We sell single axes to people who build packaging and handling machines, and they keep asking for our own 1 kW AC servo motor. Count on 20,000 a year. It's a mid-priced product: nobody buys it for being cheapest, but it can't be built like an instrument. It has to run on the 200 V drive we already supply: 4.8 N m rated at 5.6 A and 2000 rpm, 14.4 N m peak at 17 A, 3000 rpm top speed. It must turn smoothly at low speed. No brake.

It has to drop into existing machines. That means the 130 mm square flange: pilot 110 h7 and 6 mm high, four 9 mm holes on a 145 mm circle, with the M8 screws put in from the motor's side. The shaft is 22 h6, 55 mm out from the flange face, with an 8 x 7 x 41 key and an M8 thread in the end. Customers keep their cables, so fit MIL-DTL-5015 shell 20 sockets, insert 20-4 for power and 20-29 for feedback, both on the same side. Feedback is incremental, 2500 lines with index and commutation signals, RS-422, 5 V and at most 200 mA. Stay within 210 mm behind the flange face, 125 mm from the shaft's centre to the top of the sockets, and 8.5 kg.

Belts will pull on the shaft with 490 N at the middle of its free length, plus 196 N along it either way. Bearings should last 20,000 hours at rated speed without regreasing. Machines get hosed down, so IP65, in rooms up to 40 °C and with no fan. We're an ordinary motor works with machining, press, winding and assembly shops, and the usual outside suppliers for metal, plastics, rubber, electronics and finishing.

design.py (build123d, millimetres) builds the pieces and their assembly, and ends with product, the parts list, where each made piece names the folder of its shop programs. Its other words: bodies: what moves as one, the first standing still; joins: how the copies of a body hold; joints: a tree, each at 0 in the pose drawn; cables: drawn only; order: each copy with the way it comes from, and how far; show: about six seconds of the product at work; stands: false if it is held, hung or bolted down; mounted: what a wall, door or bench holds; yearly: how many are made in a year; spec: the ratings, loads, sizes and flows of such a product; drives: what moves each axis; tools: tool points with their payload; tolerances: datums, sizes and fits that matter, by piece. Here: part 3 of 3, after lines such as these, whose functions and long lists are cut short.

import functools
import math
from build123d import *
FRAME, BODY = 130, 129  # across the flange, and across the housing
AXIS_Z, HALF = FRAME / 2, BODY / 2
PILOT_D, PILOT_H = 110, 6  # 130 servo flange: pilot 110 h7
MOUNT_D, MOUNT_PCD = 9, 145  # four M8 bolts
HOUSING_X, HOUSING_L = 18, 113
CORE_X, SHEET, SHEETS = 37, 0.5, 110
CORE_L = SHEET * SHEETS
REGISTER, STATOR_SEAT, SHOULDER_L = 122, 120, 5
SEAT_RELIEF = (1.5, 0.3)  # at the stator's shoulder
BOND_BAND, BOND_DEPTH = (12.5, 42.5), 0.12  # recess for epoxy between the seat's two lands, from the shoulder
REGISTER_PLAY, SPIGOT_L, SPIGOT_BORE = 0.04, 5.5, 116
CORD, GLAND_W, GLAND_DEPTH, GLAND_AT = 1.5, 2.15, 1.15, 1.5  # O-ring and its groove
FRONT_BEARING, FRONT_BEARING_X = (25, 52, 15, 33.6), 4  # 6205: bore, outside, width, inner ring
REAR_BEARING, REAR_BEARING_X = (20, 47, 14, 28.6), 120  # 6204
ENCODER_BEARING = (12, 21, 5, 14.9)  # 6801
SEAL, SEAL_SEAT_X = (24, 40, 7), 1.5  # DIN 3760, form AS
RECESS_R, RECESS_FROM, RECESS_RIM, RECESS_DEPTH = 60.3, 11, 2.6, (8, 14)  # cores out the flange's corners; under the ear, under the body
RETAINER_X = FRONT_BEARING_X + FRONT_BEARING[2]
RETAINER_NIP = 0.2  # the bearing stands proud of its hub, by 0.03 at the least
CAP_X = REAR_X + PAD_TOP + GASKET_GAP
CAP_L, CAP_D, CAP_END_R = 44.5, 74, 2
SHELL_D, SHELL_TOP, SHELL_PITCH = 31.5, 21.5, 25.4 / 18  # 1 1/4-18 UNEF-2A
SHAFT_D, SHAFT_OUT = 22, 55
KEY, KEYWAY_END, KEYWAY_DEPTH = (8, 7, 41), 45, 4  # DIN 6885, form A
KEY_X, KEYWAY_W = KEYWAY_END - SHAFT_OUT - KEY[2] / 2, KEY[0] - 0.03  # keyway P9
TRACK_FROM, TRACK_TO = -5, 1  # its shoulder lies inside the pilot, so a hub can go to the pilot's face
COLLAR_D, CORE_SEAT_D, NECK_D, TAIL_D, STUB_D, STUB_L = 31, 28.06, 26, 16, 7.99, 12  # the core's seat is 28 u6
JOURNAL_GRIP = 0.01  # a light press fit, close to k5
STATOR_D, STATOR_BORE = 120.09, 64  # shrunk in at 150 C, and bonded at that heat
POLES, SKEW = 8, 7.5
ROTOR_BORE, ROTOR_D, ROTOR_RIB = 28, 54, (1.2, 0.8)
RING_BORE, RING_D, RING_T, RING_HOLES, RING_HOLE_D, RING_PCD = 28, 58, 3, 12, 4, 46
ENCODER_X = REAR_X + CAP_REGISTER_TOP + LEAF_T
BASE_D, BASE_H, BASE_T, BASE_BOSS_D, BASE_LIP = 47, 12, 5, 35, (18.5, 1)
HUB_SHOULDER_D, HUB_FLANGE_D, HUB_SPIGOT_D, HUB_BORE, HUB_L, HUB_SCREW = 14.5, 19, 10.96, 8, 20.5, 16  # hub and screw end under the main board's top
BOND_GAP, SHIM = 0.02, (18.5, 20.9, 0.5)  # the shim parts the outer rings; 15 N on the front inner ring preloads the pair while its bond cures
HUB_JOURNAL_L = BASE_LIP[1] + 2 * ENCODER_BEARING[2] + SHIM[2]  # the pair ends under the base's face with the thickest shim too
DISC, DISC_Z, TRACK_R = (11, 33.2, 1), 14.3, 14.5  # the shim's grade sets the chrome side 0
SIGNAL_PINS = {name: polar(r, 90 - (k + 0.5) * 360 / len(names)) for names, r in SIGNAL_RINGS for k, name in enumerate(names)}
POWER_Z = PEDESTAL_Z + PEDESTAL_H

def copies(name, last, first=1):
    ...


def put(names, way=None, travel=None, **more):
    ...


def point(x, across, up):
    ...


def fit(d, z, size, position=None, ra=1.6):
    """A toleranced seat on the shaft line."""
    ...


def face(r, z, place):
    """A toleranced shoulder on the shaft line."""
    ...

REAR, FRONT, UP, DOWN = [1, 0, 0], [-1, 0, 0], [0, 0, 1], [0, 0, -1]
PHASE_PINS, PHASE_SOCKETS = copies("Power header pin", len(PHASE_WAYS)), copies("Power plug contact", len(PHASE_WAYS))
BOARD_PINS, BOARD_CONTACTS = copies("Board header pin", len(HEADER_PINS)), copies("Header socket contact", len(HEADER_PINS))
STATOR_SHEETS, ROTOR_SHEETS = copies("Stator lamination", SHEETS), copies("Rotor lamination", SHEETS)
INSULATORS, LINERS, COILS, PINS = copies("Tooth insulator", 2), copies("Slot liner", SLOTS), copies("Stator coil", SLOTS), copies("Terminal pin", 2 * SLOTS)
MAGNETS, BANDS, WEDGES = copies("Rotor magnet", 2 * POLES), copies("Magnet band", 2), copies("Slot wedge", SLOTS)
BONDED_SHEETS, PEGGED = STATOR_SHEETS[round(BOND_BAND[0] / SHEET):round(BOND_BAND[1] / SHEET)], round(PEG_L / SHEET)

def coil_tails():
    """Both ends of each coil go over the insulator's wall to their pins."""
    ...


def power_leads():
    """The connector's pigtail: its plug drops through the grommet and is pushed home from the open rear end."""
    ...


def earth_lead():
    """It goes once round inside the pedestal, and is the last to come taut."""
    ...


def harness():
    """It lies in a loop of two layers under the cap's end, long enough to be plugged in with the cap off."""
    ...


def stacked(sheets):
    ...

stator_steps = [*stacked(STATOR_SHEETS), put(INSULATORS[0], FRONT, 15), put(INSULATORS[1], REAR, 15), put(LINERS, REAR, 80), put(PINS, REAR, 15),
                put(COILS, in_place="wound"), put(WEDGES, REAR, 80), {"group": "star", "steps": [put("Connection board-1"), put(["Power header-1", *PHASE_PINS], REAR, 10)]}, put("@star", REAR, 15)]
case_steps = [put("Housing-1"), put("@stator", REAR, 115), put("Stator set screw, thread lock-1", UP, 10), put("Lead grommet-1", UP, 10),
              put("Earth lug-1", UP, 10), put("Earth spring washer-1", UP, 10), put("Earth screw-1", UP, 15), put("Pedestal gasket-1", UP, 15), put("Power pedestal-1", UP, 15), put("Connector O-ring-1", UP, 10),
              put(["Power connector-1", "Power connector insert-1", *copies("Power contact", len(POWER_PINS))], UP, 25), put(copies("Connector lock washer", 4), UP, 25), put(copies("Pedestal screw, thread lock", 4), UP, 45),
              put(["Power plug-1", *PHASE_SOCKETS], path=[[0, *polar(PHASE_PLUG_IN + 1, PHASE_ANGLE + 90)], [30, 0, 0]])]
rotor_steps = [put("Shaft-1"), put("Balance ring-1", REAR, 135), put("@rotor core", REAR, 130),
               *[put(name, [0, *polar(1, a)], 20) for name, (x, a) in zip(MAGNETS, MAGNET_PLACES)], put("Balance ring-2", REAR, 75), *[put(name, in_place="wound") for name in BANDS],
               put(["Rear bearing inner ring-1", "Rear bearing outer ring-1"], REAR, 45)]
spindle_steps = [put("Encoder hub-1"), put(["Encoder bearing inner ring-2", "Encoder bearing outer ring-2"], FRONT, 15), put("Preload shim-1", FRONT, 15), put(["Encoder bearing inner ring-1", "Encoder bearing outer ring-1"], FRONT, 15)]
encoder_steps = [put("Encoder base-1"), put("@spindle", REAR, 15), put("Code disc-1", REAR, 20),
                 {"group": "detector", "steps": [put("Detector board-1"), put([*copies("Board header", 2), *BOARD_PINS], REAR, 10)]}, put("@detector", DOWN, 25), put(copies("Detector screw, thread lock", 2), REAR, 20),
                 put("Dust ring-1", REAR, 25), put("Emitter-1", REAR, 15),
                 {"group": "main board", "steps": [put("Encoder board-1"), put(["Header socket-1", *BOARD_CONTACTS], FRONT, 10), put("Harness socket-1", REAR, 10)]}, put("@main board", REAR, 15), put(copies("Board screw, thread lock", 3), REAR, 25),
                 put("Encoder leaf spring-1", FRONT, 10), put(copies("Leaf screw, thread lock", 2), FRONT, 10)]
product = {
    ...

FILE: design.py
    "joins": [
        # the cores are bonded sheet to sheet, then shrunk into the housing and pressed on the shaft
        *[[a, b, "glue"] for sheets in (STATOR_SHEETS, ROTOR_SHEETS) for a, b in zip(sheets, sheets[1:])],
        # two lands grip the stator; class H epoxy in the band between them cures in the hot housing, and so stays in compression up to 150 C
        *[[sheet, "Housing-1", "glue" if sheet in BONDED_SHEETS else "press"] for sheet in STATOR_SHEETS[round(SEAT_RELIEF[0] / SHEET):]],
        *[[name, sheet, "press"] for name, sheets in zip(INSULATORS, (STATOR_SHEETS, STATOR_SHEETS[::-1])) for sheet in sheets[:PEGGED]],
        *[[name, "Shaft-1", "press"] for name in (*ROTOR_SHEETS, *copies("Balance ring", 2), "Key-1", "Front bearing inner ring-1", "Rear bearing inner ring-1")],
        *[[name, ROTOR_SHEETS[SHEETS // 4 + k // POLES * SHEETS // 2], "glue"] for k, name in enumerate(MAGNETS)],
        *[[name, BANDS[k // POLES], "glue"] for k, name in enumerate(MAGNETS)],
        *[[name, coil, "glue"] for coil, liner in zip(COILS, LINERS) for name in (*INSULATORS, liner)],
        *[[wedge, liner, "glue"] for wedge, liner in zip(WEDGES, LINERS)],
        *[[name, INSULATORS[1], "press"] for name in PINS],
        *[[name, "Connection board-1", "solder"] for name in (*PINS, *PHASE_PINS)],
        ["Shaft seal-1", "Front bracket-1", "press"], ["Dowel-1", "Rear bracket-1", "press"], ["Rating label-1", "Housing-1", "glue"],
        *[[f"Encoder bearing {ring} ring-{k}", seat, "glue"] for ring, seat in (("inner", "Encoder hub-1"), ("outer", "Encoder base-1")) for k in (1, 2)],
        ["Code disc-1", "Encoder hub-1", "glue"], ["Emitter-1", "Encoder board-1", "solder"],
        *[[name, "Detector board-1", "solder"] for name in BOARD_PINS], *[[name, "Encoder board-1", "solder"] for name in BOARD_CONTACTS],
        *[[pin, socket, "press"] for pin, socket in zip(BOARD_PINS + PHASE_PINS, BOARD_CONTACTS + PHASE_SOCKETS)],
        ["Harness socket-1", "Encoder board-1", "solder"],
        ["Hub cover-1", "Encoder board-1", "glue"],  # the film's own acrylic adhesive, good for 150 C
        ["Harness plug-1", "Harness socket-1", "press"], ["Power plug-1", "Power header-1", "press"],  # each plug also has its own latch
    ],
    "joints": [{"name": "shaft", "type": "hinge", "on": "frame", "moves": "rotor", "at": point(FRONT_BEARING_X + FRONT_BEARING[2] / 2, 0, 0), "axis": REAR}],
    "drives": [{"joint": "shaft", "by": ["Stator coil-1", "Rotor magnet-1"], "rated": 4.8, "peak": 14.4, "speed": 3000 * 6, "brake": False}],
    "tools": [{"on": "Shaft-1", "at": point(-SHAFT_OUT / 2, 0, 0), "payload_kg": 50}],
    # Motor rail: the outside drive, 3 x 200 V, 5.6 A rated, 17 A peak. Power contacts A, B, C -> three 1.5 mm2 leads -> power plug and header -> connection board -> coils, four in parallel a phase, in star.
    # Earth: power contact D -> 1.5 mm2 lead -> ring lug on the housing's bare metal; brackets, pedestal, cap and both connectors seat metal on metal, and the connectors' screws have toothed washers.
    # Encoder rail: the outside drive, 5 V, 200 mA. Encoder contacts H, G -> harness -> encoder board -> header -> detector board, which feeds the emitter.
    # Feedback, RS-422: contacts A/B track A, C/D track B, E/F index, K/L, M/N and P/R commutation U, V and W; J is the screen.
    # The power stage and the stop circuit are in the drive; the motor has no brake and no fan.
    "cables": [*power_leads(), earth_lead(), *coil_tails(), *harness()],
    "order": [
        # The front bearing is clamped before the magnets come near; a sleeve through the seal's bore bears its inner ring while the rotor is pressed in.
        put("Front bracket-1"), put(["Front bearing inner ring-1", "Front bearing outer ring-1"], REAR, 25), put("Bearing retainer-1", REAR, 15), put(copies("Retainer screw, thread lock", 4), REAR, 15), put("Housing O-ring-1", REAR, 15),
        {"group": "rotor core", "steps": stacked(ROTOR_SHEETS)}, {"group": "rotor", "steps": rotor_steps}, put("@rotor", REAR, 90), put("Circlip-1", FRONT, 65),
        {"group": "stator", "steps": stator_steps},
        {"group": "case", "steps": case_steps}, put("@case", REAR, 150),
        {"group": "rear end", "steps": [put("Rear bracket-1"), put("Dowel-1", FRONT, 15), put("Housing O-ring-2", FRONT, 15), put("Wave washer-1", FRONT, 25)]}, put("@rear end", REAR, 50),
        put(copies("Tie washer", 4), REAR, 15), put(copies("Tie spring washer", 4), REAR, 15), put(copies("Tie bolt", 4), REAR, 140), put("Shaft seal-1", FRONT, 65),
        # Direct current into U and out of V and W holds the rotor. The hub is turned to the edge of track U and clamped; the base is then trimmed in the leaf's slots.
        {"group": "spindle", "steps": spindle_steps}, {"group": "encoder", "steps": encoder_steps}, put("@encoder", REAR, 25), put(copies("Leaf screw, thread lock", 4, 3), REAR, 40), put("Hub screw, thread lock-1", REAR, 30),
        put("Hub cover-1", REAR, 10), put("Cap gasket-1", REAR, 45), put("Harness plug-1", REAR, 10),
        {"group": "cap", "steps": [put("Encoder cap-1"), put("Connector O-ring-2", UP, 10), put(["Encoder connector-1", "Encoder connector insert-1", *copies("Encoder contact", len(SIGNAL_PINS))], UP, 25),
                                   put(copies("Connector lock washer", 8, 5), UP, 25), put(copies("Connector screw, thread lock", 4), UP, 25)]},
        put("@cap", REAR, 50), put(copies("Cap spring washer", 3), REAR, 50), put(copies("Cap screw, thread lock", 3), REAR, 50),
        put("Rating label-1", UP, 10), put("Key-1", UP, 15),
    ],
    "tolerances": {
        "Front bracket": {"general": "ISO 2768-mK", "datums": [[0, RECESS_R, 0], [PILOT_D / 2, 0, -PILOT_H / 2]],
                          "features": [fit(PILOT_D, -PILOT_H / 2, "h7"), fit(SEAL[1], -2, "H8"), fit(FRONT_BEARING[1], FRONT_BEARING_X + 7, "JS7", 0.03), fit(REGISTER - REGISTER_PLAY, HOUSING_X + GLAND_AT / 2, "js7", 0.04),
                                       face(FRONT_BEARING[1] / 2 - 2, FRONT_BEARING_X, 0.025), face(FRONT_BEARING[1] / 2 + 2, RETAINER_X - RETAINER_NIP, 0.025)]},
        "Housing": {"general": "ISO 2768-mK", "datums": [[HALF - 1, 0, 0], [REGISTER / 2, 0, 4]],
                    "features": [fit(REGISTER, 4, "H7"), fit(STATOR_SEAT, CORE_X - HOUSING_X + BOND_BAND[0] / 2, [-0.035, 0], 0.03), fit(REGISTER, HOUSING_L - 4, "H7", 0.03)]},
        "Rear bracket": {"general": "ISO 2768-mK", "datums": [[HALF - 1, 0, 0], [(REGISTER - REGISTER_PLAY) / 2, 0, -GLAND_AT / 2]],
                         "features": [fit(REGISTER - REGISTER_PLAY, -GLAND_AT / 2, "js7"), fit(REAR_BEARING[1], -4, "H7", 0.04)]},
        "Shaft": {"general": "ISO 2768-mK", "datums": [[COLLAR_D / 2 - 1, 0, RETAINER_X], [(FRONT_BEARING[0] + JOURNAL_GRIP) / 2, 0, FRONT_BEARING_X + 7]],
                  "features": [fit(SHAFT_D, -SHAFT_OUT / 2, "h6", 0.02), fit(FRONT_BEARING[0] + JOURNAL_GRIP, FRONT_BEARING_X + 7, "h5"), fit(REAR_BEARING[0] + JOURNAL_GRIP, REAR_BEARING_X + 7, "h5", 0.015),
                               fit(STUB_D, ENCODER_X + STUB_L / 2, "h6", 0.015), fit(CORE_SEAT_D, CORE_X + CORE_L / 2, "h6", 0.02), fit(SEAL[0], (TRACK_FROM + TRACK_TO) / 2, "h8", 0.03, ra=0.4),
                               *[{"at": [side * KEYWAY_W / 2, SHAFT_D / 2 - KEYWAY_DEPTH / 2, KEY_X], "place": 0.01} for side in (-1, 1)]]},
        "Rotor lamination": {"general": "ISO 2768-fH", "features": [fit(ROTOR_BORE, SHEET / 2, "H8", ra=None)]},
        "Stator lamination": {"general": "ISO 2768-fH", "features": [fit(STATOR_D, SHEET / 2, "js7", ra=None), fit(STATOR_BORE, SHEET / 2, "H8", 0.04, ra=None)]},
        "Balance ring": {"general": "ISO 2768-mK", "features": [fit(RING_BORE, RING_T / 2, [-0.02, 0])]},
        "Encoder hub": {"general": "ISO 2768-fH", "datums": [[HUB_SHOULDER_D / 2 - 0.5, 0, HUB_JOURNAL_L], [(ENCODER_BEARING[0] - BOND_GAP) / 2, 0, BASE_H / 2]],
                        "features": [fit(ENCODER_BEARING[0] - BOND_GAP, BASE_H / 2, "js6", ra=0.8), fit(HUB_BORE, STUB_L / 2, "H6", 0.01, ra=0.8), fit(HUB_SPIGOT_D, DISC_Z + DISC[2] / 2, "h7", 0.02), face(HUB_FLANGE_D / 2 - 1, DISC_Z, 0.03)]},
        "Encoder base": {"general": "ISO 2768-fH", "datums": [[BASE_D / 2 - 8, 0, BASE_H], [(ENCODER_BEARING[1] + BOND_GAP) / 2, 0, BASE_H / 2]],
                         "features": [fit(ENCODER_BEARING[1] + BOND_GAP, BASE_H / 2, "JS6", ra=0.8), face(BASE_LIP[0] / 2 + 0.5, BASE_LIP[1], 0.03)]},
    },
    "show": [{"move": {"shaft": 90}, "seconds": 0.8}, {"move": {"shaft": 180}, "seconds": 0.8}, {"move": {"shaft": 1260}, "seconds": 2.4, "steady": True}, {"move": {"shaft": 0}, "seconds": 2}],
    "stands": False,
    "mounted": ["Front bracket-1"],
    "spec": {
        "grams": 7400, "size": [SHAFT_OUT + CAP_X + CAP_L, FRAME, AXIS_Z + POWER_Z + SHELL_TOP], "volts": 200, "watts": 1000, "ip": 65, "rpm": 3000,
        "mates": [["Front bracket-1", f"PCD {MOUNT_PCD}"]],
        "loads": [{"on": "Shaft-1", "newtons": 490, "way": [0, 0, -1], "at": point(-SHAFT_OUT / 2, 0, SHAFT_D / 2)}, {"on": "Shaft-1", "newtons": 196, "way": REAR, "at": point(-SHAFT_OUT, 0, 0)},
                  {"joint": "shaft", "newton_metres": 14.4}],
    },
}
